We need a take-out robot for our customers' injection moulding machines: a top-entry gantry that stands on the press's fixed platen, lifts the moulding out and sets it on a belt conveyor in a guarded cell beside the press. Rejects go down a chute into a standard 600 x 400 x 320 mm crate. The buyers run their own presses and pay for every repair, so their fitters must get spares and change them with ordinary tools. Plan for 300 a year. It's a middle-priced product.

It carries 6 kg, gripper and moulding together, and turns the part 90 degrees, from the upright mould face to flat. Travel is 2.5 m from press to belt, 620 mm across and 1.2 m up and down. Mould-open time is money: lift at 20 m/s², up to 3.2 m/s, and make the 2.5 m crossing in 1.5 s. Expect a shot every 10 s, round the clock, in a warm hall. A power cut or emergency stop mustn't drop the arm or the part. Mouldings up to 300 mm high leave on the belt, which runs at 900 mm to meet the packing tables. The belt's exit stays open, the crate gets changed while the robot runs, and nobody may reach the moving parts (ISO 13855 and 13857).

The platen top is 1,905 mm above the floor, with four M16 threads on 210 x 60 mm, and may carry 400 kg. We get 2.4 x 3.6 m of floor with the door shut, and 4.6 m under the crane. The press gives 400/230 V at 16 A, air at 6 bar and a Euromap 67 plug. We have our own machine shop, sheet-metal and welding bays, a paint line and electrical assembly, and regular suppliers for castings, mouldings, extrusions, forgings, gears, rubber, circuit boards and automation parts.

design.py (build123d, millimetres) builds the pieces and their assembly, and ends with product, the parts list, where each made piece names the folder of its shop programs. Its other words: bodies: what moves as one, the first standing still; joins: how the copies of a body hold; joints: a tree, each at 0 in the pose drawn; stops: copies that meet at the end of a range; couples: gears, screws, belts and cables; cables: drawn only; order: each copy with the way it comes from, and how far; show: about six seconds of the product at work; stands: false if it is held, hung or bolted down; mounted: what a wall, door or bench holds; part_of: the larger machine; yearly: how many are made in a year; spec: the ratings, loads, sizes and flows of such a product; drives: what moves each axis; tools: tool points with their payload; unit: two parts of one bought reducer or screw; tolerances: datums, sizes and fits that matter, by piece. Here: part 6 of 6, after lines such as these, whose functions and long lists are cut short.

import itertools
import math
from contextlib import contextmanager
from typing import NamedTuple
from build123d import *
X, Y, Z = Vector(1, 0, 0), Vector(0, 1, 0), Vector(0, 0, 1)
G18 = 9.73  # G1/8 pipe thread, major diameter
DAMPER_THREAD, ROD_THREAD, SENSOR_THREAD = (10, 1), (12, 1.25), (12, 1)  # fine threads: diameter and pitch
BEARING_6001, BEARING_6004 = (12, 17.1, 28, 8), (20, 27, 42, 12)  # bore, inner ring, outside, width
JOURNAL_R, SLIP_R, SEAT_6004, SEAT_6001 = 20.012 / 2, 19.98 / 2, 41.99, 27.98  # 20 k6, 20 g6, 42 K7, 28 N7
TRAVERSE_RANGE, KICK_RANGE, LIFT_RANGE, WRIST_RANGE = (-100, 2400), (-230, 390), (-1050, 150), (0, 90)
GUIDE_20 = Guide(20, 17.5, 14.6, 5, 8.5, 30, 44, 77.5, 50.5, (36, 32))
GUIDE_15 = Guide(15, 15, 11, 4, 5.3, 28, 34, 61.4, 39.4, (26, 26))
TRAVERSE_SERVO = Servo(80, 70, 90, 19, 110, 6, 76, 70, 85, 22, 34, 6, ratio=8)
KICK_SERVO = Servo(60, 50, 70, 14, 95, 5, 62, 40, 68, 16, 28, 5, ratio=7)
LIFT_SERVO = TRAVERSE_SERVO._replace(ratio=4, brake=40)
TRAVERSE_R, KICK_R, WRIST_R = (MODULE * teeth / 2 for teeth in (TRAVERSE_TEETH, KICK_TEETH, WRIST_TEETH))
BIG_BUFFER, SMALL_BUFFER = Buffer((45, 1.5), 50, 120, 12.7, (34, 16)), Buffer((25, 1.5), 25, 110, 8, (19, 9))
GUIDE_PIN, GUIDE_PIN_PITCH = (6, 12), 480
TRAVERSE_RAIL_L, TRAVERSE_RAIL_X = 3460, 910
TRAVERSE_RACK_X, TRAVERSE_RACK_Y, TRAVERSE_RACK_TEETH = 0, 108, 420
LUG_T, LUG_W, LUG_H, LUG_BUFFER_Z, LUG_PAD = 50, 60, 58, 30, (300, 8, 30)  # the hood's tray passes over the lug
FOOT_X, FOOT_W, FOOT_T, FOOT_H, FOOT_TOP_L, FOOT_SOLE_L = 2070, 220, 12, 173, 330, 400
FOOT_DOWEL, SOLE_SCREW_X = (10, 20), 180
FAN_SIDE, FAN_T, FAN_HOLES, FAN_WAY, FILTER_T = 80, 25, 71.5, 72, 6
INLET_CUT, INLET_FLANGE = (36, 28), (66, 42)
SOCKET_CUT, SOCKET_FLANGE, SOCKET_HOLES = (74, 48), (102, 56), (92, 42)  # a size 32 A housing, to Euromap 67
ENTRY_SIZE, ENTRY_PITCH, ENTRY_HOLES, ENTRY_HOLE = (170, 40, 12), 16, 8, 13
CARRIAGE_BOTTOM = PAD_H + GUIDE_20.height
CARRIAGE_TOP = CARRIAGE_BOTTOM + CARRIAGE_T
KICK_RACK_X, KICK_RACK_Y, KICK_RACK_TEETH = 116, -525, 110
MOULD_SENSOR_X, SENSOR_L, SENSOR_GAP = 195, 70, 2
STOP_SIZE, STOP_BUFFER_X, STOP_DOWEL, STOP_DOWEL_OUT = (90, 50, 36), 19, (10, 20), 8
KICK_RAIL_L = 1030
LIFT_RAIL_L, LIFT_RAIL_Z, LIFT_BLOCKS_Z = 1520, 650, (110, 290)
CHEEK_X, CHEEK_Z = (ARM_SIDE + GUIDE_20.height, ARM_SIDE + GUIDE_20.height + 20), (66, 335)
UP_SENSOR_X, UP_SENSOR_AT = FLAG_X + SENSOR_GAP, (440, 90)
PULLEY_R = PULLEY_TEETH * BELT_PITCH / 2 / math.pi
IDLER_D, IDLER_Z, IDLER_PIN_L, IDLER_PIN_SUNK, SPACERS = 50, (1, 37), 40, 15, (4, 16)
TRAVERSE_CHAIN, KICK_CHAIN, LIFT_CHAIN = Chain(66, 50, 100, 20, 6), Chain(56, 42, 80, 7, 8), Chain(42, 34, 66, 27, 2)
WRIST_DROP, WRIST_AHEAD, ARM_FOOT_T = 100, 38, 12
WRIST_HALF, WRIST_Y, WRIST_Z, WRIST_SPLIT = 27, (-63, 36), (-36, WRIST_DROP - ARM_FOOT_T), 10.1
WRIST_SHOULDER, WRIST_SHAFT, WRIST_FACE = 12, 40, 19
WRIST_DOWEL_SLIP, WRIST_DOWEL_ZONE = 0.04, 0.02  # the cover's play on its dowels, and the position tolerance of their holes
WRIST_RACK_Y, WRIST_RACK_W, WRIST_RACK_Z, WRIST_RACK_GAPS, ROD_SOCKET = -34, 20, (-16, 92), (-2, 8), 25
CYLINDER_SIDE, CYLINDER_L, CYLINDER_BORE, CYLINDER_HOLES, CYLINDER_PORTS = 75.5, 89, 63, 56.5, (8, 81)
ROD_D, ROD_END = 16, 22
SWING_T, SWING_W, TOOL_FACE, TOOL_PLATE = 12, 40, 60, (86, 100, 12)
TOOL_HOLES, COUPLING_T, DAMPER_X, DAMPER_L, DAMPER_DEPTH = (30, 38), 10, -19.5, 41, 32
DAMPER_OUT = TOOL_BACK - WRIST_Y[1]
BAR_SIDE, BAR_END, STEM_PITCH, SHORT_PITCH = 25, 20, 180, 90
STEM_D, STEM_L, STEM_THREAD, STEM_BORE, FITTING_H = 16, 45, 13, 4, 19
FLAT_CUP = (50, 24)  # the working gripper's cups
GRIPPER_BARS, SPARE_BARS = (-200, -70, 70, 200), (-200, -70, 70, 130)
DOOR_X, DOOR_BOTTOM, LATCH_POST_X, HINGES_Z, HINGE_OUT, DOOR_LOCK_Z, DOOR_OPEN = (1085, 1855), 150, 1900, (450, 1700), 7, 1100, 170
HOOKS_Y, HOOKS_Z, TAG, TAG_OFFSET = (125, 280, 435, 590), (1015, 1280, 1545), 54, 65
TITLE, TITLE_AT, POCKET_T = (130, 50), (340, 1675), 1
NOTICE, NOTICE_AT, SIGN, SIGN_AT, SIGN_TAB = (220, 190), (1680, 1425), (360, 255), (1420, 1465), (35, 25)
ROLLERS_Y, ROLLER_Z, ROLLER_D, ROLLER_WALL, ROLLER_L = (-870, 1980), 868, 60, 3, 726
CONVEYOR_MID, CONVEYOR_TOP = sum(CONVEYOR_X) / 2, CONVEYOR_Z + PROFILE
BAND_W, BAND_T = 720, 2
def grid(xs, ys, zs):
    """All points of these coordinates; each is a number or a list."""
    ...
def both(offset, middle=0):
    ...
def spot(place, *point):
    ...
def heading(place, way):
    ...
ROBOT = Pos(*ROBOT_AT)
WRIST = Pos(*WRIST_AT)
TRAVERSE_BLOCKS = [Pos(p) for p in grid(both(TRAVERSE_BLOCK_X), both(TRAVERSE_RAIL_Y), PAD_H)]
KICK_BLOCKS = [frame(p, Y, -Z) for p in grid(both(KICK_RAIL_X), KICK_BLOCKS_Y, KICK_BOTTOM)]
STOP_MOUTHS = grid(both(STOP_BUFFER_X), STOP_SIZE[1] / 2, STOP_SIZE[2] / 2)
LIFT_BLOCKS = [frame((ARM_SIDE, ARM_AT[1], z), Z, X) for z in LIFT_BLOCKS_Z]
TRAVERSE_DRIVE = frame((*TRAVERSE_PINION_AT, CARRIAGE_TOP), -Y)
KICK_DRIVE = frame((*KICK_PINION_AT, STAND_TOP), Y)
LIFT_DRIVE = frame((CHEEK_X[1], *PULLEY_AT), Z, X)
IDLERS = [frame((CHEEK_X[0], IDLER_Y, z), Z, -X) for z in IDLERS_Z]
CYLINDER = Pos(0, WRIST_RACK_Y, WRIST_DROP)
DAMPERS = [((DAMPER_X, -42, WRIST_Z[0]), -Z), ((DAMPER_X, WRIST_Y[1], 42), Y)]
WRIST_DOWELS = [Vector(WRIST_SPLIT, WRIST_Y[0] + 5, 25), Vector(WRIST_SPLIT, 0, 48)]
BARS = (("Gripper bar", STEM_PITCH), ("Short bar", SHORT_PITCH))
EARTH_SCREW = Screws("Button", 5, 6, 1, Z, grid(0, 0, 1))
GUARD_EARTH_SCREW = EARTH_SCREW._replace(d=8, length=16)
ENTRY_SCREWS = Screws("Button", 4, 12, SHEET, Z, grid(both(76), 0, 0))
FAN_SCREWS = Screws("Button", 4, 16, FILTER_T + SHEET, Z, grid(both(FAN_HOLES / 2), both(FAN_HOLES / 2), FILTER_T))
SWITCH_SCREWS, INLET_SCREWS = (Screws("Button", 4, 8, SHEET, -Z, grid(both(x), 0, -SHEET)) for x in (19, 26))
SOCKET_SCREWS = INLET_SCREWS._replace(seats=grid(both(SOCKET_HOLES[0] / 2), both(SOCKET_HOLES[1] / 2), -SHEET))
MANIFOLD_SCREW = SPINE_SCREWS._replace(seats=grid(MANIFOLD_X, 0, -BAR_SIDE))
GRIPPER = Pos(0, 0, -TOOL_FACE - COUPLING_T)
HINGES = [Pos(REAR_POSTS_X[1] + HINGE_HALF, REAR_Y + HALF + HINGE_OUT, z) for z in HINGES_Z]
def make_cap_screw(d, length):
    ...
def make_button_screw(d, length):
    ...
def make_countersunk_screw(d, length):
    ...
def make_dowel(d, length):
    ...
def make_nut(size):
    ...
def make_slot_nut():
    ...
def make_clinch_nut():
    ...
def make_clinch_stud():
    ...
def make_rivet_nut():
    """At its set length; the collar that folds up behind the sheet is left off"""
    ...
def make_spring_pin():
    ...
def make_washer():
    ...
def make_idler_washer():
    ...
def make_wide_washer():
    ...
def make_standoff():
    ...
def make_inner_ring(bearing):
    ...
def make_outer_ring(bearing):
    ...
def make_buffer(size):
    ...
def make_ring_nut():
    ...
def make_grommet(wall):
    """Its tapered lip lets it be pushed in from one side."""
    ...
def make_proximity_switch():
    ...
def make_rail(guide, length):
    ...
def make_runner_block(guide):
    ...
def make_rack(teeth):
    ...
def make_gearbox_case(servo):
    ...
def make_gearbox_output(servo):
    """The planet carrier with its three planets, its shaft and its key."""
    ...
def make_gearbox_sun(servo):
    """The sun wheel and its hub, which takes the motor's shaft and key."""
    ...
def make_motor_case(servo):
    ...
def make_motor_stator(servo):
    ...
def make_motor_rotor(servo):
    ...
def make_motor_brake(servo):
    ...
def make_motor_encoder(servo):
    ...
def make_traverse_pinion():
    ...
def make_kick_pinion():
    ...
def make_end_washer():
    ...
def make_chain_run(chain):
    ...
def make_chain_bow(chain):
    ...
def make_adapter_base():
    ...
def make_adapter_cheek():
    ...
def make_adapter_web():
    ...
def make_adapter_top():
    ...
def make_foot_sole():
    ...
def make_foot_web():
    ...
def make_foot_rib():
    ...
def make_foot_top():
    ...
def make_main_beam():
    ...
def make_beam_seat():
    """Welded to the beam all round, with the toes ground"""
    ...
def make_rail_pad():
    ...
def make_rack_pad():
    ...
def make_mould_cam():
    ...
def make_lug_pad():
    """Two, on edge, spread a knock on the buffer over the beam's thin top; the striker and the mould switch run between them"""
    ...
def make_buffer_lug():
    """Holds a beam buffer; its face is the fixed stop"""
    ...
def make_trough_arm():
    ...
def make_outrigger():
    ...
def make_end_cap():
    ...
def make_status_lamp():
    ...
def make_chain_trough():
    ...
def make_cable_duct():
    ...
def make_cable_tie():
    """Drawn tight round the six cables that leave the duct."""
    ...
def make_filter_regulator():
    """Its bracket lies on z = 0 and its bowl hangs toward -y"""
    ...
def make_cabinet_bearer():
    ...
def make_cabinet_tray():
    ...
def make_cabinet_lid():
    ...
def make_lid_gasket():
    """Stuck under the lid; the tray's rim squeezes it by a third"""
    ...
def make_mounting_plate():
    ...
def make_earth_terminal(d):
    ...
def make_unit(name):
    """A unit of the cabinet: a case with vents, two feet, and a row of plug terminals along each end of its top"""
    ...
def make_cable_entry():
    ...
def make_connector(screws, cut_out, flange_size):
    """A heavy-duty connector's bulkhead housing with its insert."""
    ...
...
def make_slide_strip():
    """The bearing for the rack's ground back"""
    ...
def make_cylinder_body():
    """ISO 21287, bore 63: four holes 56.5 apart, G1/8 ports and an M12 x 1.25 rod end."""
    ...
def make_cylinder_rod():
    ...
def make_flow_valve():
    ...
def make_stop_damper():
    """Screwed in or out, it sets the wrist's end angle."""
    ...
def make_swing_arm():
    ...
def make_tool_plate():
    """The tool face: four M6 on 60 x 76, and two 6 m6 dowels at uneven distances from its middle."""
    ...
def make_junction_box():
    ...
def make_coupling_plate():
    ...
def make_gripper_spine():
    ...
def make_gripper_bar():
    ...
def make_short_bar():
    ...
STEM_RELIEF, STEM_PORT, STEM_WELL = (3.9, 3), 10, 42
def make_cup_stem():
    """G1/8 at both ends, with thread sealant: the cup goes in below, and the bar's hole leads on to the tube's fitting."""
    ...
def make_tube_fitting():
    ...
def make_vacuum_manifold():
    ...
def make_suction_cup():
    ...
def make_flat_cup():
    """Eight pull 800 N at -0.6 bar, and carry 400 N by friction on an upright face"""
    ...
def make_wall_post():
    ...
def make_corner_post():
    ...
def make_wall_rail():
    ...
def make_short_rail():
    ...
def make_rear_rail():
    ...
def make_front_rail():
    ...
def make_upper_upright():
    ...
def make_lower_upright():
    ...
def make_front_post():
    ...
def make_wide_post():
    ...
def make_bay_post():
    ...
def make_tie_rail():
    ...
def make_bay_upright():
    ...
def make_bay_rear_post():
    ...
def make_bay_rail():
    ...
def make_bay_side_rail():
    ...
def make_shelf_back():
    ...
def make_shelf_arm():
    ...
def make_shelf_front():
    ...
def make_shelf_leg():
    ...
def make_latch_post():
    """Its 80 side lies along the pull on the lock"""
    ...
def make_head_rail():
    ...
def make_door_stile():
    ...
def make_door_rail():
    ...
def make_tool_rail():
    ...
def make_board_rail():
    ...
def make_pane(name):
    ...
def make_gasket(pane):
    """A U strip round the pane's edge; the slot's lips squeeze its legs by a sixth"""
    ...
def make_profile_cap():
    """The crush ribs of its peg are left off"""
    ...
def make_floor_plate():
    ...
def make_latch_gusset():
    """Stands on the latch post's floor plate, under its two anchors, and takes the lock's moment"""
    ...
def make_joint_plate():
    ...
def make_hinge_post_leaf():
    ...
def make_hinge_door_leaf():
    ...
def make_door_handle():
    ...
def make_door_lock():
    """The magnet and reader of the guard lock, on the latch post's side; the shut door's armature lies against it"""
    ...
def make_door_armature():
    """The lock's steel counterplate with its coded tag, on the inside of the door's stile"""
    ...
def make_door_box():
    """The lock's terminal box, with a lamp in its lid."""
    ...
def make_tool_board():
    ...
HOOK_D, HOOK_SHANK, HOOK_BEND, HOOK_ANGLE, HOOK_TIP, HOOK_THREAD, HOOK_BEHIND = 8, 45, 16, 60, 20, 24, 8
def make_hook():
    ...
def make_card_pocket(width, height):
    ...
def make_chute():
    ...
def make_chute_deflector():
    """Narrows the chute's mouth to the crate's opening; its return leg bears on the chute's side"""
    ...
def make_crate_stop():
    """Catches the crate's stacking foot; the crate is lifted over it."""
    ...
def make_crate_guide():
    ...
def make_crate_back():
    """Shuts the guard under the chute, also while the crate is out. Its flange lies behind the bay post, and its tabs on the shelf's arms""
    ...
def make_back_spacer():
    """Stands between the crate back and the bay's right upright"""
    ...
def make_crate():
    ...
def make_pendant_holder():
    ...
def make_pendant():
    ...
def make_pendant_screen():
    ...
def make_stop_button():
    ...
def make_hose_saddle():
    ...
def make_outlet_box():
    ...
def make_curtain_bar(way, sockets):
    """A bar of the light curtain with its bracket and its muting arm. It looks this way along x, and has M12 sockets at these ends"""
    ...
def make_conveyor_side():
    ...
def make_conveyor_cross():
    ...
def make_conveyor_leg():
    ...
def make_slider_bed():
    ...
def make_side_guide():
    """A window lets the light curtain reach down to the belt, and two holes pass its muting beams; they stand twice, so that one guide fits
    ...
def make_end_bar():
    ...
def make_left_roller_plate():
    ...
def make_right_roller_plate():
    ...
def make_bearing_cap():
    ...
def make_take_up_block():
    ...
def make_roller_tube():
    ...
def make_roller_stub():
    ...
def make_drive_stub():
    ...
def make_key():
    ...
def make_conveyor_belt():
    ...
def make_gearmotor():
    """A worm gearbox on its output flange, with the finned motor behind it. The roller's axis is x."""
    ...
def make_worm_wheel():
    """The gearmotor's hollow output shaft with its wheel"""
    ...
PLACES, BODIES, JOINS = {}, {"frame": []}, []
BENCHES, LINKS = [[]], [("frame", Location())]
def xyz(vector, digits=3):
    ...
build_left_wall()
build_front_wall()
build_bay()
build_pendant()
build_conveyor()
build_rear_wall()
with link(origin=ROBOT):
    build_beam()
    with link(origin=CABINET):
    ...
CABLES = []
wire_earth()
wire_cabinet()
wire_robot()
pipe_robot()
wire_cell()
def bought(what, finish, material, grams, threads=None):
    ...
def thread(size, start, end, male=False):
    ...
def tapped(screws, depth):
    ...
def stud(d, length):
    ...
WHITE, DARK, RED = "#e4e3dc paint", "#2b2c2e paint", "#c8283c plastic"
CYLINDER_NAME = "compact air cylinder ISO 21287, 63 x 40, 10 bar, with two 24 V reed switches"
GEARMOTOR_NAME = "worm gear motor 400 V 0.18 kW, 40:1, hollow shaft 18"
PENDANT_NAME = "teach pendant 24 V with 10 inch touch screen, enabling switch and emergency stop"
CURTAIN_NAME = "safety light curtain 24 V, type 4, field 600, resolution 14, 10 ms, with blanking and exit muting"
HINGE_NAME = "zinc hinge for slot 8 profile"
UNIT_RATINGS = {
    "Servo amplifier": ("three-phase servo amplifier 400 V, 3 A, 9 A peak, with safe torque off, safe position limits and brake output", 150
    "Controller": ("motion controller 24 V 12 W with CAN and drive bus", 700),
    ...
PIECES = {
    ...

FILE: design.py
    **{f"{axis} chain {part}": bought(f"energy chain, {chain.width} x {chain.height}, pitch {chain.pitch}, with strain relief, {part}", "#1d1d1f plastic", "PA6", mass)
       for axis, chain, masses in (("Traverse", TRAVERSE_CHAIN, (1200, 900)), ("Kick", KICK_CHAIN, (370, 700)), ("Lift", LIFT_CHAIN, (720, 260))) for part, mass in zip(("run", "bow"), masses)},
    "Cylinder": bought(CYLINDER_NAME, "aluminium", "aluminium", 860, [t for z in CYLINDER_PORTS for t in thread(G18, (-CYLINDER_SIDE / 2, 0, z), (8 - CYLINDER_SIDE / 2, 0, z))]),
    "Piston": bought(CYLINDER_NAME, "steel", "steel", 260, thread(ROD_THREAD, *[(0, 0, WRIST_RACK_Z[1] - WRIST_DROP - z) for z in (0, ROD_END)], male=True)),
    "Flow valve": bought("one-way flow control valve G1/8, tube 6", "#3a6fb5 plastic", "brass", 18, stud(G18, 6)),
    "Stop damper": bought("shock absorber M10 x 1, 10 J, with a fixed stop", "blackened steel", "steel", 22, thread(DAMPER_THREAD, (0, 0, DAMPER_OUT - 4), (0, 0, DAMPER_OUT - DAMPER_L), male=True)),
    "Tube fitting": bought("push-in pneumatic fitting G1/8, 6 mm tube, straight, 10 bar", "nickel", "brass", 14, stud(G18, 6)),
    "Suction cup": bought("bellows suction cup 30, G1/8", "black rubber", "rubber", 10, thread(G18, (0, 0, 0), (0, 0, 7.5), male=True)),
    "Flat cup": bought("flat suction cup 50, G1/8", "black rubber", "rubber", 18, thread(G18, (0, 0, 0), (0, 0, 7.5), male=True)),
    "Vacuum manifold": bought("vacuum manifold with nine push-in ports, tube 6, and a flow check for each cup", "black paint", "aluminium", 80, tapped(MANIFOLD_SCREW, 13)),
    "Junction box": bought("sensor junction box 24 V, four M12 sockets", "#d8c832 plastic", "PA6", 170),
    "Valve block": bought("solenoid valve manifold 24 V 4 W, one closed-centre 5/3 valve with two coils, one 3/2 valve open without current and one 2/2 valve shut without current and tight against vacuum at its outlet", "aluminium", "aluminium", 450),
    "Dump valve": bought("3/2 safety exhaust valve 24 V 2 W, with soft start and spool monitoring, tube 6", "aluminium", "aluminium", 170),
    "Safety box": bought("junction box 24 V for safety signals, four M12 sockets", "#d8c832 plastic", "PA6", 110),
    "Ejector": bought("vacuum ejector, nozzle 1.3, tube 6, with silencer, blow-off port and a non-return valve between nozzle and ports", "black plastic", "PA6", 25),
    "Vacuum switch": bought("vacuum switch 24 V", "light grey plastic", "PA6", 40),
    "Filter regulator": bought("air filter regulator G1/4, 10 bar, with lockable venting shut-off, gauge and 24 V pressure switch", "#56595c paint", "aluminium", 390),
    "Proximity switch": bought("fail-safe inductive proximity switch M12 x 1, 24 V, range 4, with two safety outputs", "chrome", "brass", 30, thread(SENSOR_THREAD, (0, 0, 0), (0, 0, SENSOR_L), male=True)),
    "Status lamp": bought("LED status lamp 24 V 2 W", RED, "PC", 90),
    **{name: bought(what, "#8d9094 paint", "aluminium", grams) for name, (what, grams) in UNIT_RATINGS.items()},
    **{f"Earth terminal M{d}": bought(f"ring terminal M{d} for an earth wire", "brass", "copper", 2) for d in (EARTH_SCREW.d, GUARD_EARTH_SCREW.d)},
    "Lead clamp": bought("cable clamp rail, strain relief for four leads", "black plastic", "PA6", 22),
    "Cable clamp": bought("flat cable clamp with soft jaws, strain relief 80 wide", "black plastic", "PA6", 30),
    "Cable entry": bought("cable entry frame with eight grommets and strain relief", "black plastic", "PA6", 75, tapped(ENTRY_SCREWS, ENTRY_SIZE[2])),
    "Fan": bought("fan 80 x 25, 24 V 3 W, 64 m3/h", "black plastic", "PBT-GF30", 85, tapped(FAN_SCREWS, FAN_T)),
    "Filter grille": bought("grille 80 x 80 with a dust filter mat", "black plastic", "ABS", 25),
    "Lid gasket": bought("self-adhesive foam strip 10 x 3, cut to length", "black rubber", "foam", 20),
    "Cable tie": bought("cable tie 4.8 x 200", "black plastic", "PA6", 1),
    "Mains inlet": bought("heavy-duty mains inlet 400 V 16 A, five poles", "#8d9094 paint", "aluminium", 110, tapped(INLET_SCREWS, 8)),
    "Press socket": bought("Euromap 67 robot socket, 50 poles", "#8d9094 paint", "aluminium", 220, tapped(SOCKET_SCREWS, 8)),
    "Main switch": bought("rotary main switch 400 V 20 A, with brass inserts", "#8d9094 plastic", "PA6", 70, tapped(SWITCH_SCREWS, 7.5)),
    "Pendant": bought(PENDANT_NAME, "#1b1b1d plastic", "ABS", 1450),
    "Pendant screen": bought(PENDANT_NAME, "#b98fc0 plastic", "glass", 120),
    "Stop button": bought(PENDANT_NAME, RED, "ABS", 15),
    "Hose saddle": bought("wall hose saddle, 210 wide", "aluminium", "aluminium", 420),
    "Outlet box": bought("pendant connection box 24 V with an angled socket", "light grey plastic", "PA6", 350),
    "Hinge post leaf": bought(HINGE_NAME, "black paint", "zinc", 95),
    "Hinge door leaf": bought(HINGE_NAME, "black paint", "zinc", 75),
    "Door handle": bought("bow handle, holes 160 apart", "black plastic", "PA6", 70),
    "Door lock": bought("magnetic guard lock 24 V 6 W, 500 N, latching 30 N when off, with two safety outputs", "#d8c832 plastic", "PA6", 450),
    "Door armature": bought("steel armature plate with coded tag, the guard lock's counterpart", "zinc steel", "steel", 280),
    "Curtain sender": bought(f"sender of a {CURTAIN_NAME}, 3 W", "aluminium", "aluminium", 900),
    "Curtain receiver": bought(f"receiver of a {CURTAIN_NAME}, 4 W, with two safety outputs", "aluminium", "aluminium", 900),
    "Door box": bought("terminal box with a signal lamp 24 V 1 W", "light grey plastic", "PC", 380),
    "Bearing cap": bought("push-in cover cap for a 36 hole", "white plastic", "LDPE", 9),
    "Profile cap": bought("end cap for 40 x 40 profile", "black plastic", "PA6", 7),
    "Crate": bought("stacking crate 600 x 400 x 320", "#d8281c plastic", "PP", 2300),
    "Tag pocket": bought("self-adhesive label pocket 54 x 54", "white plastic", "PVC", 3),
    "Notice pocket": bought("self-adhesive document pocket 220 x 190", "white plastic", "PVC", 40),
    "Sign pocket": bought("self-adhesive document pocket 360 x 255", "white plastic", "PVC", 90),
    "Sign tab": bought("self-adhesive corner tab 35 x 25", "black plastic", "PVC", 1),
    "Title pocket": bought("self-adhesive label pocket 130 x 50", "white plastic", "PVC", 7),
    "Conveyor belt": bought(f"PVC conveyor belt, {BAND_W} wide, spliced endless", "#6f6b66 plastic", "rubber", 10200),
    "Gearmotor": bought(GEARMOTOR_NAME, "#8794a3 paint", "aluminium", 5400),
    "Worm wheel": bought(GEARMOTOR_NAME, "steel", "steel", 560),
}
PIECES["Hook"]["threads"] = thread(HOOK_D, (0, 0, 0), (HOOK_THREAD, 0, 0), male=True)
PIECES["Cup stem"]["threads"] = thread(G18, (0, 0, STEM_RELIEF[1]), (0, 0, STEM_THREAD), male=True)
PIECES["Carriage plate"]["threads"] = thread(SENSOR_THREAD, (MOULD_SENSOR_X, 0, CARRIAGE_TOP), (MOULD_SENSOR_X, 0, CARRIAGE_BOTTOM))
PIECES["Lift cheek"]["threads"] = thread(SENSOR_THREAD, *[(x, *UP_SENSOR_AT) for x in CHEEK_X])
PIECES["Buffer lug"]["threads"] = thread(BIG_BUFFER.thread, (0, 0, 0), (0, 0, -LUG_T))
PIECES["Kick stop"]["threads"] = PIECES["Lift stop"]["threads"] = [t for p in STOP_MOUTHS for t in thread(SMALL_BUFFER.thread, p, p - Y * STOP_SIZE[1])]
PIECES["Wrist housing"]["threads"] = [t for at, way in DAMPERS for t in thread(DAMPER_THREAD, at, Vector(at) - way * DAMPER_DEPTH)]
PIECES["Wrist rack"]["threads"] = thread(ROD_THREAD, *[(0, WRIST_RACK_Y, WRIST_RACK_Z[1] - z) for z in (0, ROD_SOCKET)])
for bar, pitch in BARS:
    PIECES[bar]["threads"] = [t for p in grid(0, both(pitch / 2), 0) for t in thread(G18, p, p - Z * BAR_SIDE)]


def copies(piece, part):
    return [place * part for place in PLACES[piece]]


def hinge(body, on, at, axis, **words):
    return {"name": body, "type": "hinge", "on": on, "moves": body, "at": xyz(at), "axis": xyz(axis), **words}


def slide(name, on, moves, place, axis, travel):
    return {"name": name, "type": "slide", "on": on, "moves": moves, "at": xyz((ROBOT * place).position), "axis": xyz(axis), "range": list(travel)}


def dowel_positions(way):
    """The dowel holes of the wrist's half that lies this way from the joint face, measured from that face and the bearing seat."""
    joint_face, bearing_seat = (WRIST_SPLIT, WRIST_Y[1] / 2, WRIST_Z[1] / 2), way * (WRIST_SHOULDER + BEARING_6004[3] / 2) + Z * SEAT_6004 / 2
    return {"general": "ISO 2768-mK", "datums": [xyz(joint_face), xyz(bearing_seat)],
            "features": [{"at": xyz(p + way * 4), "size": "H7", "position": WRIST_DOWEL_ZONE} for p in WRIST_DOWELS]}


DRIVES = (("Traverse", "carriage", TRAVERSE_DRIVE, "traverse pinion", TRAVERSE_SERVO), ("Kick", "carriage", KICK_DRIVE, "kick pinion", KICK_SERVO),
          ("Lift", "kick", LIFT_DRIVE, "lift pulley", LIFT_SERVO))
WRIST_STROKE = math.radians(WRIST_RANGE[1]) * WRIST_R
# Air is drawn through each cup, its stem and the bar into the tube's fitting; tubes and bought units carry it on to the ejector.
CUP_MOUTH_Z, FITTING_BORE_Z = -2 * BAR_SIDE - STEM_L - FLAT_CUP[1] + 3, -BAR_SIDE
SUCTION = [{"of": "air", "bar": -0.6, "in": xyz(spot(ROBOT * WRIST * GRIPPER, x, y, CUP_MOUTH_Z)), "out": xyz(spot(ROBOT * WRIST * GRIPPER, x, y, FITTING_BORE_Z)), "bore": 3}
           for x in GRIPPER_BARS for y in both(STEM_PITCH / 2)]

if __name__ == "__main__":
    assembly = Compound(children=[
        *copies("Adapter base", make_adapter_base()),  # Adapter base
        *copies("Adapter cheek", make_adapter_cheek()),  # Adapter cheek
        *copies("Adapter top", make_adapter_top()),  # Adapter top
        *copies("Adapter web", make_adapter_web()),  # Adapter web
        *copies("Arm", make_arm()),  # Arm
        *copies("Arm flag", make_arm_flag()),  # Arm flag
        *copies("Arm foot", make_arm_foot()),  # Arm foot
        *copies("Arm top", make_arm_top()),  # Arm top
        *copies("Back spacer", make_back_spacer()),  # Back spacer
        *copies("Bay post", make_bay_post()),  # Bay post
        *copies("Bay rail", make_bay_rail()),  # Bay rail
        *copies("Bay rear post", make_bay_rear_post()),  # Bay rear post
        *copies("Bay side pane", make_pane("Bay side pane")),  # Bay side pane
        *copies("Bay side panel", make_pane("Bay side panel")),  # Bay side panel
        *copies("Bay side rail", make_bay_side_rail()),  # Bay side rail
        *copies("Bay upright", make_bay_upright()),  # Bay upright
        *copies("Beam seat", make_beam_seat()),  # Beam seat
        *copies("Belt anchor", make_belt_anchor()),  # Belt anchor
        *copies("Belt clamp", make_belt_clamp()),  # Belt clamp
        *copies("Board rail", make_board_rail()),  # Board rail
        *copies("Buffer lug", make_buffer_lug()),  # Buffer lug
        *copies("Cabinet bearer", make_cabinet_bearer()),  # Cabinet bearer
        *copies("Cabinet lid", make_cabinet_lid()),  # Cabinet lid
        *copies("Cabinet tray", make_cabinet_tray()),  # Cabinet tray
        *copies("Cable cover", make_cable_cover()),  # Cable cover
        *copies("Cable duct", make_cable_duct()),  # Cable duct
        *copies("Carriage plate", make_carriage_plate()),  # Carriage plate
        *copies("Chain stay", make_chain_stay()),  # Chain stay
        *copies("Chain trough", make_chain_trough()),  # Chain trough
        *copies("Chute", make_chute()),  # Chute
        *copies("Chute deflector", make_chute_deflector()),  # Chute deflector
        *copies("Control card", make_control_card()),  # Control card
        *copies("Conveyor cross", make_conveyor_cross()),  # Conveyor cross
        *copies("Conveyor leg", make_conveyor_leg()),  # Conveyor leg
        *copies("Conveyor side", make_conveyor_side()),  # Conveyor side
        *copies("Corner post", make_corner_post()),  # Corner post
        *copies("Coupling plate", make_coupling_plate()),  # Coupling plate
        *copies("Crate back", make_crate_back()),  # Crate back
        *copies("Crate guide", make_crate_guide()),  # Crate guide
        *copies("Crate stop", make_crate_stop()),  # Crate stop
        *copies("Cup stem", make_cup_stem()),  # Cup stem
        *copies("Door pane", make_pane("Door pane")),  # Door pane
        *copies("Door rail", make_door_rail()),  # Door rail
        *copies("Door stile", make_door_stile()),  # Door stile
        *copies("Drive stub", make_drive_stub()),  # Drive stub
        *copies("End bar", make_end_bar()),  # End bar
        *copies("End cap", make_end_cap()),  # End cap
        *copies("End washer", make_end_washer()),  # End washer
        *copies("Floor plate", make_floor_plate()),  # Floor plate
        *copies("Foot rib", make_foot_rib()),  # Foot rib
        *copies("Foot sole", make_foot_sole()),  # Foot sole
        *copies("Foot top", make_foot_top()),  # Foot top
        *copies("Foot web", make_foot_web()),  # Foot web
        *copies("Front post", make_front_post()),  # Front post
        *copies("Front rail", make_front_rail()),  # Front rail
        *copies("Gripper bar", make_gripper_bar()),  # Gripper bar
        *copies("Gripper spine", make_gripper_spine()),  # Gripper spine
        *copies("Head plate", make_head_plate()),  # Head plate
        *copies("Head rail", make_head_rail()),  # Head rail
        *copies("Hood", make_hood()),  # Hood
        *copies("Hood tray", make_hood_tray()),  # Hood tray
        *copies("Hook", make_hook()),  # Hook
        *copies("Idler", make_idler()),  # Idler
        *copies("Joint plate", make_joint_plate()),  # Joint plate
        *copies("Kick beam", make_kick_beam()),  # Kick beam
        *copies("Kick chain bracket", make_kick_chain_bracket()),  # Kick chain bracket
        *copies("Kick pinion", make_kick_pinion()),  # Kick pinion

        *copies("Kick stop", make_kick_stop()),  # Kick stop
        *copies("Kick striker", make_kick_striker()),  # Kick striker
        *copies("Latch gusset", make_latch_gusset()),  # Latch gusset
        *copies("Latch post", make_latch_post()),  # Latch post
        *copies("Left roller plate", make_left_roller_plate()),  # Left roller plate
        *copies("Lift chain bracket", make_lift_chain_bracket()),  # Lift chain bracket
        *copies("Lift cheek", make_lift_cheek()),  # Lift cheek
        *copies("Lift stop", make_kick_stop()),  # Lift stop
        *copies("Lift striker", make_lift_striker()),  # Lift striker
        *copies("Long spacer", make_long_spacer()),  # Long spacer
        *copies("Lower bay pane", make_pane("Lower bay pane")),  # Lower bay pane
        *copies("Lower front pane", make_pane("Lower front pane")),  # Lower front pane
        *copies("Lower rear pane", make_pane("Lower rear pane")),  # Lower rear pane
        *copies("Lower short pane", make_pane("Lower short pane")),  # Lower short pane
        *copies("Lower upright", make_lower_upright()),  # Lower upright
        *copies("Lower wall pane", make_pane("Lower wall pane")),  # Lower wall pane
        *copies("Lug pad", make_lug_pad()),  # Lug pad
        *copies("Main beam", make_main_beam()),  # Main beam
        *copies("Motor stand", make_motor_stand()),  # Motor stand
        *copies("Mould cam", make_mould_cam()),  # Mould cam
        *copies("Mounting plate", make_mounting_plate()),  # Mounting plate
        *copies("Outrigger", make_outrigger()),  # Outrigger
        *copies("Pendant holder", make_pendant_holder()),  # Pendant holder
        *copies("Pendant pane", make_pane("Pendant pane")),  # Pendant pane
        *copies("Rack pad", make_rack_pad()),  # Rack pad
        *copies("Rail pad", make_rail_pad()),  # Rail pad
        *copies("Rear rail", make_rear_rail()),  # Rear rail
        *copies("Red cap", make_red_cap()),  # Red cap
        *copies("Right roller plate", make_right_roller_plate()),  # Right roller plate
        *copies("Roller stub", make_roller_stub()),  # Roller stub
        *copies("Roller tube", make_roller_tube()),  # Roller tube
        *copies("Shelf arm", make_shelf_arm()),  # Shelf arm
        *copies("Shelf back", make_shelf_back()),  # Shelf back
        *copies("Shelf front", make_shelf_front()),  # Shelf front
        *copies("Shelf leg", make_shelf_leg()),  # Shelf leg
        *copies("Short bar", make_short_bar()),  # Short bar
        *copies("Short rail", make_short_rail()),  # Short rail
        *copies("Short spacer", make_short_spacer()),  # Short spacer
        *copies("Side guide", make_side_guide()),  # Side guide
        *copies("Slide strip", make_slide_strip()),  # Slide strip
        *copies("Slider bed", make_slider_bed()),  # Slider bed
        *copies("Swing arm", make_swing_arm()),  # Swing arm
        *copies("Tail plate", make_tail_plate()),  # Tail plate
        *copies("Take-up block", make_take_up_block()),  # Take-up block
        *copies("Tie rail", make_tie_rail()),  # Tie rail
        *copies("Tool board", make_tool_board()),  # Tool board
        *copies("Tool plate", make_tool_plate()),  # Tool plate
        *copies("Tool rail", make_tool_rail()),  # Tool rail
        *copies("Top bay pane", make_pane("Top bay pane")),  # Top bay pane
        *copies("Traverse pinion", make_traverse_pinion()),  # Traverse pinion
        *copies("Traverse striker", make_traverse_striker()),  # Traverse striker
        *copies("Trough arm", make_trough_arm()),  # Trough arm
        *copies("Upper bay pane", make_pane("Upper bay pane")),  # Upper bay pane
        *copies("Upper front pane", make_pane("Upper front pane")),  # Upper front pane
        *copies("Upper rear pane", make_pane("Upper rear pane")),  # Upper rear pane
        *copies("Upper short pane", make_pane("Upper short pane")),  # Upper short pane
        *copies("Upper upright", make_upper_upright()),  # Upper upright
        *copies("Upper wall pane", make_pane("Upper wall pane")),  # Upper wall pane
        *copies("Wall post", make_wall_post()),  # Wall post
        *copies("Wall rail", make_wall_rail()),  # Wall rail
        *copies("Wide post", make_wide_post()),  # Wide post
        *copies("Wrist cover", make_wrist_cover()),  # Wrist cover
        *copies("Wrist housing", make_wrist_housing()),  # Wrist housing
        *copies("Wrist pinion", make_wrist_pinion()),  # Wrist pinion
        *copies("Wrist rack", make_wrist_rack()),  # Wrist rack
        *copies("Bay side gasket", make_gasket("Bay side pane")),  # Bay side gasket
        *copies("Beam buffer", make_buffer(BIG_BUFFER)),  # Beam buffer
        *copies("Bearing cap", make_bearing_cap()),  # Bearing cap
        *copies("Belt loop", make_belt_loop()),  # Belt loop
        *copies("Braking resistor", make_unit("Braking resistor")),  # Braking resistor
        *copies("Breaker", make_unit("Breaker")),  # Breaker
        *copies("Cable clamp", make_cable_clamp()),  # Cable clamp
        *copies("Cable entry", make_cable_entry()),  # Cable entry
        *copies("Cable tie", make_cable_tie()),  # Cable tie
        *copies("Clinch nut", make_clinch_nut()),  # Clinch nut
        *copies("Contactor", make_unit("Contactor")),  # Contactor
        *copies("Controller", make_unit("Controller")),  # Controller
        *copies("Conveyor belt", make_conveyor_belt()),  # Conveyor belt
        *copies("Crate", make_crate()),  # Crate
        *copies("Curtain receiver", make_curtain_bar(-1, (-Z, Z))),  # Curtain receiver
        *copies("Curtain sender", make_curtain_bar(1, (-Z,))),  # Curtain sender
        *copies("Cylinder", make_cylinder_body()),  # Cylinder
        *copies("Door armature", make_door_armature()),  # Door armature
        *copies("Door box", make_door_box()),  # Door box
        *copies("Door gasket", make_gasket("Door pane")),  # Door gasket
        *copies("Door handle", make_door_handle()),  # Door handle
        *copies("Door lock", make_door_lock()),  # Door lock
        *copies("Dowel 4x16", make_dowel(4, 16)),  # Dowel 4x16
        *copies("Dowel 6x12", make_dowel(*GUIDE_PIN)),  # Dowel 6x12
        *copies("Dowel 6x20", make_dowel(6, 20)),  # Dowel 6x20
        *copies("Dowel 10x20", make_dowel(*FOOT_DOWEL)),  # Dowel 10x20
        *copies("Dump valve", make_dump_valve()),  # Dump valve
        *copies("Earth block", make_unit("Earth block")),  # Earth block
        *copies("Earth stud", make_clinch_stud()),  # Earth stud
        *copies("Earth terminal M5", make_earth_terminal(5)),  # Earth terminal M5
        *copies("Earth terminal M8", make_earth_terminal(8)),  # Earth terminal M8
        *copies("Ejector", make_ejector()),  # Ejector
        *copies("Fan", make_fan()),  # Fan
        *copies("Filter grille", make_filter_grille()),  # Filter grille
        *copies("Filter regulator", make_filter_regulator()),  # Filter regulator
        *copies("Flat cup", make_flat_cup()),  # Flat cup
        *copies("Flow valve", make_flow_valve()),  # Flow valve
        *copies("Gearmotor", make_gearmotor()),  # Gearmotor
        *copies("Grommet 25x2", make_grommet(2)),  # Grommet 25x2
        *copies("Grommet 25x3", make_grommet(3)),  # Grommet 25x3
        *copies("Grommet 25x4", make_grommet(4)),  # Grommet 25x4
        *copies("Hinge door leaf", make_hinge_door_leaf()),  # Hinge door leaf
        *copies("Hinge post leaf", make_hinge_post_leaf()),  # Hinge post leaf
        *copies("Hose saddle", make_hose_saddle()),  # Hose saddle
        *copies("Idler washer", make_idler_washer()),  # Idler washer
        *copies("Inner ring 6001", make_inner_ring(BEARING_6001)),  # Inner ring 6001
        *copies("Inner ring 6004", make_inner_ring(BEARING_6004)),  # Inner ring 6004
        *copies("Junction box", make_junction_box()),  # Junction box
        *copies("Key", make_key()),  # Key
        *copies("Kick chain bow", make_chain_bow(KICK_CHAIN)),  # Kick chain bow
        *copies("Kick chain run", make_chain_run(KICK_CHAIN)),  # Kick chain run
        *copies("Kick encoder", make_motor_encoder(KICK_SERVO)),  # Kick encoder
        *copies("Kick gearbox", make_gearbox_case(KICK_SERVO)),  # Kick gearbox
        *copies("Kick motor", make_motor_case(KICK_SERVO)),  # Kick motor
        *copies("Kick planet carrier", make_gearbox_output(KICK_SERVO)),  # Kick planet carrier
        *copies("Kick rack", make_rack(KICK_RACK_TEETH)),  # Kick rack
        *copies("Kick rail", make_rail(GUIDE_15, KICK_RAIL_L)),  # Kick rail
        *copies("Kick rotor", make_motor_rotor(KICK_SERVO)),  # Kick rotor
        *copies("Kick stator", make_motor_stator(KICK_SERVO)),  # Kick stator
        *copies("Kick sun wheel", make_gearbox_sun(KICK_SERVO)),  # Kick sun wheel
        *copies("Lead clamp", make_lead_clamp()),  # Lead clamp
        *copies("Lid gasket", make_lid_gasket()),  # Lid gasket
        *copies("Lift belt", make_lift_belt()),  # Lift belt
        *copies("Lift brake", make_motor_brake(LIFT_SERVO)),  # Lift brake
        *copies("Lift chain bow", make_chain_bow(LIFT_CHAIN)),  # Lift chain bow
        *copies("Lift chain run", make_chain_run(LIFT_CHAIN)),  # Lift chain run
        *copies("Lift encoder", make_motor_encoder(LIFT_SERVO)),  # Lift encoder
        *copies("Lift gearbox", make_gearbox_case(LIFT_SERVO)),  # Lift gearbox
        *copies("Lift motor", make_motor_case(LIFT_SERVO)),  # Lift motor
        *copies("Lift planet carrier", make_gearbox_output(LIFT_SERVO)),  # Lift planet carrier
        *copies("Lift pulley", make_lift_pulley()),  # Lift pulley
        *copies("Lift rail", make_rail(GUIDE_20, LIFT_RAIL_L)),  # Lift rail
        *copies("Lift rotor", make_motor_rotor(LIFT_SERVO)),  # Lift rotor
        *copies("Lift stator", make_motor_stator(LIFT_SERVO)),  # Lift stator
        *copies("Lift sun wheel", make_gearbox_sun(LIFT_SERVO)),  # Lift sun wheel
        *copies("Lower bay gasket", make_gasket("Lower bay pane")),  # Lower bay gasket
        *copies("Lower front gasket", make_gasket("Lower front pane")),  # Lower front gasket
        *copies("Lower rear gasket", make_gasket("Lower rear pane")),  # Lower rear gasket
        *copies("Lower short gasket", make_gasket("Lower short pane")),  # Lower short gasket
        *copies("Lower wall gasket", make_gasket("Lower wall pane")),  # Lower wall gasket
        *copies("Main switch", make_main_switch()),  # Main switch
        *copies("Mains filter", make_unit("Mains filter")),  # Mains filter
        *copies("Mains inlet", make_connector(INLET_SCREWS, INLET_CUT, INLET_FLANGE)),  # Mains inlet
        *copies("Motor starter", make_unit("Motor starter")),  # Motor starter
        *copies("Notice pocket", make_card_pocket(*NOTICE)),  # Notice pocket
        *copies("Nut M10x1", make_nut("M10x1")),  # Nut M10x1
        *copies("Nut M10x1.5", make_nut("M10x1.5")),  # Nut M10x1.5
        *copies("Nut M12x1", make_nut("M12x1")),  # Nut M12x1
        *copies("Nut M25x1.5", make_nut("M25x1.5")),  # Nut M25x1.5
        *copies("Nut M5", make_nut("M5")),  # Nut M5
        *copies("Nut M6", make_nut("M6")),  # Nut M6
        *copies("Nut M8", make_nut("M8")),  # Nut M8
        *copies("Outer ring 6001", make_outer_ring(BEARING_6001)),  # Outer ring 6001
        *copies("Outer ring 6004", make_outer_ring(BEARING_6004)),  # Outer ring 6004
        *copies("Outlet box", make_outlet_box()),  # Outlet box
        *copies("Pendant", make_pendant()),  # Pendant
        *copies("Pendant gasket", make_gasket("Pendant pane")),  # Pendant gasket
        *copies("Pendant screen", make_pendant_screen()),  # Pendant screen
        *copies("Piston", make_cylinder_rod()),  # Piston
        *copies("Power supply", make_unit("Power supply")),  # Power supply
        *copies("Press socket", make_connector(SOCKET_SCREWS, SOCKET_CUT, SOCKET_FLANGE)),  # Press socket
        *copies("Profile cap", make_profile_cap()),  # Profile cap
        *copies("Proximity switch", make_proximity_switch()),  # Proximity switch
        *copies("Ring nut", make_ring_nut()),  # Ring nut
        *copies("Rivet nut", make_rivet_nut()),  # Rivet nut
        *copies("Runner block 15", make_runner_block(GUIDE_15)),  # Runner block 15
        *copies("Runner block 20", make_runner_block(GUIDE_20)),  # Runner block 20
        *copies("Safety box", make_safety_box()),  # Safety box
        *copies("Safety relay", make_unit("Safety relay")),  # Safety relay
        *copies("Servo amplifier", make_unit("Servo amplifier")),  # Servo amplifier
        *copies("Shoulder screw", make_shoulder_screw()),  # Shoulder screw
        *copies("Sign pocket", make_card_pocket(*SIGN)),  # Sign pocket
        *copies("Sign tab", make_card_pocket(*SIGN_TAB)),  # Sign tab
        *copies("Slot nut", make_slot_nut()),  # Slot nut
        *copies("Small buffer", make_buffer(SMALL_BUFFER)),  # Small buffer
        *copies("Spring pin", make_spring_pin()),  # Spring pin
        *copies("Standoff", make_standoff()),  # Standoff
        *copies("Status lamp", make_status_lamp()),  # Status lamp
        *copies("Stop button", make_stop_button()),  # Stop button
        *copies("Stop damper", make_stop_damper()),  # Stop damper
        *copies("Suction cup", make_suction_cup()),  # Suction cup
        *copies("Tag pocket", make_card_pocket(TAG, TAG)),  # Tag pocket
        *copies("Title pocket", make_card_pocket(*TITLE)),  # Title pocket
        *copies("Top bay gasket", make_gasket("Top bay pane")),  # Top bay gasket
        *copies("Traverse chain bow", make_chain_bow(TRAVERSE_CHAIN)),  # Traverse chain bow
        *copies("Traverse chain run", make_chain_run(TRAVERSE_CHAIN)),  # Traverse chain run
        *copies("Traverse encoder", make_motor_encoder(TRAVERSE_SERVO)),  # Traverse encoder
        *copies("Traverse gearbox", make_gearbox_case(TRAVERSE_SERVO)),  # Traverse gearbox
        *copies("Traverse motor", make_motor_case(TRAVERSE_SERVO)),  # Traverse motor
        *copies("Traverse planet carrier", make_gearbox_output(TRAVERSE_SERVO)),  # Traverse planet carrier
        *copies("Traverse rack", make_rack(TRAVERSE_RACK_TEETH)),  # Traverse rack
        *copies("Traverse rail", make_rail(GUIDE_20, TRAVERSE_RAIL_L)),  # Traverse rail
        *copies("Traverse rotor", make_motor_rotor(TRAVERSE_SERVO)),  # Traverse rotor
        *copies("Traverse stator", make_motor_stator(TRAVERSE_SERVO)),  # Traverse stator
        *copies("Traverse sun wheel", make_gearbox_sun(TRAVERSE_SERVO)),  # Traverse sun wheel
        *copies("Tube fitting", make_tube_fitting()),  # Tube fitting
        *copies("Upper bay gasket", make_gasket("Upper bay pane")),  # Upper bay gasket
        *copies("Upper front gasket", make_gasket("Upper front pane")),  # Upper front gasket
        *copies("Upper rear gasket", make_gasket("Upper rear pane")),  # Upper rear gasket
        *copies("Upper short gasket", make_gasket("Upper short pane")),  # Upper short gasket
        *copies("Upper wall gasket", make_gasket("Upper wall pane")),  # Upper wall gasket
        *copies("Vacuum manifold", make_vacuum_manifold()),  # Vacuum manifold
        *copies("Vacuum switch", make_vacuum_switch()),  # Vacuum switch
        *copies("Valve block", make_valve_block()),  # Valve block
        *copies("Washer", make_washer()),  # Washer
        *copies("Wide washer", make_wide_washer()),  # Wide washer
        *copies("Worm wheel", make_worm_wheel()),  # Worm wheel
        *copies("Button screw M4x8", make_button_screw(4, 8)),  # Button screw M4x8
        *copies("Button screw M4x12", make_button_screw(4, 12)),  # Button screw M4x12
        *copies("Button screw M4x16", make_button_screw(4, 16)),  # Button screw M4x16
        *copies("Button screw M5x6", make_button_screw(5, 6)),  # Button screw M5x6
        *copies("Button screw M5x10", make_button_screw(5, 10)),  # Button screw M5x10
        *copies("Button screw M6x12", make_button_screw(6, 12)),  # Button screw M6x12
        *copies("Button screw M6x16", make_button_screw(6, 16)),  # Button screw M6x16
        *copies("Button screw M6x55", make_button_screw(6, 55)),  # Button screw M6x55
        *copies("Button screw M8x16", make_button_screw(8, 16)),  # Button screw M8x16
        *copies("Button screw M8x25", make_button_screw(8, 25)),  # Button screw M8x25
        *copies("Cap screw M3x6", make_cap_screw(3, 6)),  # Cap screw M3x6
        *copies("Cap screw M4x16", make_cap_screw(4, 16)),  # Cap screw M4x16
        *copies("Cap screw M4x20", make_cap_screw(4, 20)),  # Cap screw M4x20
        *copies("Cap screw M4x25", make_cap_screw(4, 25)),  # Cap screw M4x25
        *copies("Cap screw M4x30", make_cap_screw(4, 30)),  # Cap screw M4x30
        *copies("Cap screw M5x16", make_cap_screw(5, 16)),  # Cap screw M5x16
        *copies("Cap screw M5x20", make_cap_screw(5, 20)),  # Cap screw M5x20
        *copies("Cap screw M6x16", make_cap_screw(6, 16)),  # Cap screw M6x16
        *copies("Cap screw M6x20", make_cap_screw(6, 20)),  # Cap screw M6x20
        *copies("Cap screw M6x25", make_cap_screw(6, 25)),  # Cap screw M6x25
        *copies("Cap screw M6x30", make_cap_screw(6, 30)),  # Cap screw M6x30
        *copies("Cap screw M6x35", make_cap_screw(6, 35)),  # Cap screw M6x35
        *copies("Cap screw M6x45", make_cap_screw(6, 45)),  # Cap screw M6x45
        *copies("Cap screw M6x50", make_cap_screw(6, 50)),  # Cap screw M6x50
        *copies("Cap screw M6x90", make_cap_screw(6, 90)),  # Cap screw M6x90
        *copies("Cap screw M8x16", make_cap_screw(8, 16)),  # Cap screw M8x16
        *copies("Cap screw M8x25", make_cap_screw(8, 25)),  # Cap screw M8x25
        *copies("Cap screw M8x35", make_cap_screw(8, 35)),  # Cap screw M8x35
        *copies("Cap screw M8x40", make_cap_screw(8, 40)),  # Cap screw M8x40
        *copies("Cap screw M12x25", make_cap_screw(12, 25)),  # Cap screw M12x25
        *copies("Cap screw M16x45", make_cap_screw(16, 45)),  # Cap screw M16x45
        *copies("Countersunk screw M4x8", make_countersunk_screw(4, 8)),  # Countersunk screw M4x8
        *copies("Countersunk screw M4x10", make_countersunk_screw(4, 10)),  # Countersunk screw M4x10
        *copies("Countersunk screw M6x20", make_countersunk_screw(6, 20)),  # Countersunk screw M6x20
        *copies("Countersunk screw M8x25", make_countersunk_screw(8, 25)),  # Countersunk screw M8x25
    ])

product = {
    "name": "Take-out gantry with guard cell and conveyor",
    "yearly": 300,
    "part_of": "injection moulding machine",
    "pieces": PIECES,
    "bodies": BODIES,
    "joins": JOINS,
    "joints": [
        slide("traverse", "frame", "carriage", TRAVERSE_BLOCKS[0], X, TRAVERSE_RANGE),
        slide("kick", "carriage", "kick", KICK_BLOCKS[0], Y, KICK_RANGE),
        slide("lift", "kick", "arm", LIFT_BLOCKS[0], Z, LIFT_RANGE),
        hinge("tool", "arm", (ROBOT * WRIST).position, X, name="wrist", range=list(WRIST_RANGE)),
        slide("piston", "arm", "piston", WRIST * CYLINDER, Z, (-WRIST_STROKE, 0)),
        *[hinge(body, on, (ROBOT * place).position, heading(place, Z)) for axis, on, place, output, _ in DRIVES for body in (output, f"{axis.lower()} rotor")],
        *[hinge(body, "kick", (ROBOT * place).position, X) for body, place in zip(("lower idler", "upper idler"), IDLERS)],
        *[hinge(body, "frame", (CONVEYOR_MID, y, ROLLER_Z), X) for body, y in zip(("drive roller", "tail roller"), ROLLERS_Y)],
        hinge("door", "frame", HINGES[0].position, Z, range=[0, DOOR_OPEN], holds_by="hand"),  # swung by hand; shut, the lock holds its armature with 30 N, and 500 N while the robot runs
    ],
    "stops": [
        {"joint": "wrist", "at": WRIST_RANGE[0], "between": ["Tool plate-1", "Stop damper-1"]},
        {"joint": "wrist", "at": WRIST_RANGE[1], "between": ["Tool plate-1", "Stop damper-2"]},
        {"joint": "door", "at": 0, "between": ["Door armature-1", "Door lock-1"]},
    ],
    "couples": [
        {"follows": "traverse pinion", "drive": "traverse", "ratio": -math.degrees(1 / TRAVERSE_R), "between": ["Traverse pinion-1", "Traverse rack-1"]},
        {"follows": "kick pinion", "drive": "kick", "ratio": -math.degrees(1 / KICK_R), "between": ["Kick pinion-1", "Kick rack-1"]},
        {"follows": "lift pulley", "drive": "lift", "ratio": math.degrees(1 / PULLEY_R), "between": ["Lift pulley-1", "Lift belt-1"], "belt": "Belt loop-1"},
        *[{"follows": body, "drive": "lift", "ratio": -math.degrees(2 / IDLER_D), "between": [f"Idler-{k + 1}", "Lift belt-1"], "friction": True} for k, body in enumerate(("lower idler", "upper idler"))],
        *[{"follows": f"{axis.lower()} rotor", "drive": output, "ratio": servo.ratio, "between": [f"{axis} sun wheel-1", f"{axis} planet carrier-1"], "unit": True} for axis, _, _, output, servo in DRIVES],
        {"follows": "piston", "drive": "wrist", "ratio": -math.radians(WRIST_R), "between": ["Wrist rack-1", "Wrist pinion-1"]},
        {"follows": "tail roller", "drive": "drive roller", "between": ["Roller tube-1", "Roller tube-2"], "belt": "Conveyor belt-1"},
    ],
    "drives": [  # motor torque x ratio x 0.95 / pitch radius; the wrist is 6 bar on a 63 piston, pulling and pushing, less the rack's friction
        {"joint": "traverse", "by": ["Traverse stator-1", "Traverse rotor-1"], "rated": 480, "peak": 1400, "speed": 2380},
        {"joint": "kick", "by": ["Kick stator-1", "Kick rotor-1"], "rated": 346, "peak": 1008, "speed": 1980},
        {"joint": "lift", "by": ["Lift stator-1", "Lift rotor-1"], "rated": 358, "peak": 1044, "speed": 3200, "brake": True},
        {"joint": "wrist", "by": ["Cylinder-1", "Piston-1"], "rated": 39, "peak": 42, "speed": 180},  # the payload, lifted at 20 m/s2 with the wrist at 90, asks 29
        {"joint": "drive roller", "by": ["Gearmotor-1", "Worm wheel-1"], "rated": 28, "peak": 45, "speed": 203},
    ],
    "tools": [{"on": "Tool plate-1", "at": xyz(spot(ROBOT * WRIST, 0, 0, -TOOL_FACE)), "payload_kg": 6}],  # gripper and moulding together
    # 400/230 V, 16 A, from the press: inlet, main switch, breaker, filter, two contactors in series; then all three phases to each amplifier and the conveyor's starter.
    # Earth: a wire each to mounting plate, tray, lid, beam and the guard's front wall, and one from the beam to its left wall; the slot nuts' teeth carry it from frame to frame.
    # Carriage, kick beam and conveyor are earthed by the earth cores of their motors' cables.
    # 24 V, 6.5 A, from the power supply behind the filter: controller, safety relay, amplifiers, two fans; through the controller lamps, pendant, pressure switch and control card.
    # Traverse, kick and lift motors (400 V; 2.6, 1.5 and 2.6 A; 7.6 A peak): one amplifier each (9 A peak), by a black 4 x 1.5 cable through the rear entry.
    # Jumpers take 24 V and safe torque off from amplifier to amplifier, and join their 566 V DC links to the one braking resistor, which is switched in at 760 V (5 A).
    # By the drive bus the safety relay reads the traverse's safe position and switches the safe limits of lift and kick: see to it that they suit the moulding.
    # Lift brake, 24 V 0.5 A: the third amplifier's brake output, by a pair in that motor's cable. Encoders: their amplifiers, by grey cables through the duct.
    # Conveyor motor, 400 V 0.6 A: the starter, which the controller switches, by a grey cable through the duct.
    # Control card, 24 V 0.7 A and CAN, by a grey cable: four valve coils, vacuum switch, two wrist switches (by the junction box).
    # Safety box, by a yellow cable from the safety relay: switched 24 V, 0.2 A, for the dump valve and the card's two wrist coils; mould switch and arm-up switch, two channels each.
    # The safety relay tells the press that the mould is free only while one of those switches sees its cam or flag; a broken lead holds the press.
    # The pendant's cable ends at the safety relay; its supply and data pairs run on in the link to the controller. The door lock's comes by the door box.
    # Light curtain, 24 V 0.3 A: a grey cable from the safety relay to its receiver, with two safety outputs and the muting enable, and a black one on to its sender.
    # The conveyor's section is blanked. Only the beams up to the moulding's height are muted, for a set time, when it covers both inner beams while the belt runs outward and the arm is up.
    # Stop button, door lock, light curtain and press open both channels of the safety relay. At once the dump valve vents the wrist's air and its 5/3 valve centres, so the wrist stays where it is.
    # The servo axes brake; 0.25 s later the relay takes their torque off and drops both contactors, and the lift brake falls in. The vacuum stays on and keeps the moulding, also in a power cut, as the ejector's valve is open without current.
    # Nothing starts again until the relay is reset at the pendant, outside the guard.
    # Air, 6 bar: shut-off, filter regulator, 8 mm tube, valve block; by the dump valve and two tubes to the wrist cylinder, one through the ejector to the cups, and one that blows them off.
    "cables": CABLES,
    "order": BENCHES[0],
    "show": [
        {"move": {"lift": LIFT_RANGE[1]}, "seconds": 0.3},
        {"move": {"traverse": FOOT_X, "kick": 300, "wrist": 90}, "seconds": 1.3},
        {"move": {"lift": -950}, "seconds": 0.6},
        {"move": {"kick": 380}, "seconds": 0.3},
        {"move": {"kick": 300}, "seconds": 0.3},
        {"move": {"lift": LIFT_RANGE[1]}, "seconds": 0.6},
        {"move": {"traverse": 0, "kick": 0, "wrist": 0}, "seconds": 1.3},
        {"move": {"lift": -1000}, "seconds": 0.7},
        {"move": {"lift": 0, "drive roller": 240}, "seconds": 1.2},
    ],
    # Each half of the wrist has its joint face, bearing seat and dowel holes cut in one set-up.
    "tolerances": {"Wrist housing": dowel_positions(-X), "Wrist cover": dowel_positions(X)},
    "stands": False,  # guard and conveyor are anchored to the floor; the robot hangs on its four hosted screws in the press's platen
    "mounted": [name for name in BODIES["frame"] if name.startswith("Floor plate")],  # two M10 anchors hold each; they are left off
    "spec": {"grams": 595000, "volts": 400, "flows": SUCTION, "loads": [{"on": "Tool plate-1", "newtons": 180, "way": [0, 0, -1]}]},  # the payload, lifted at 20 m/s2
}
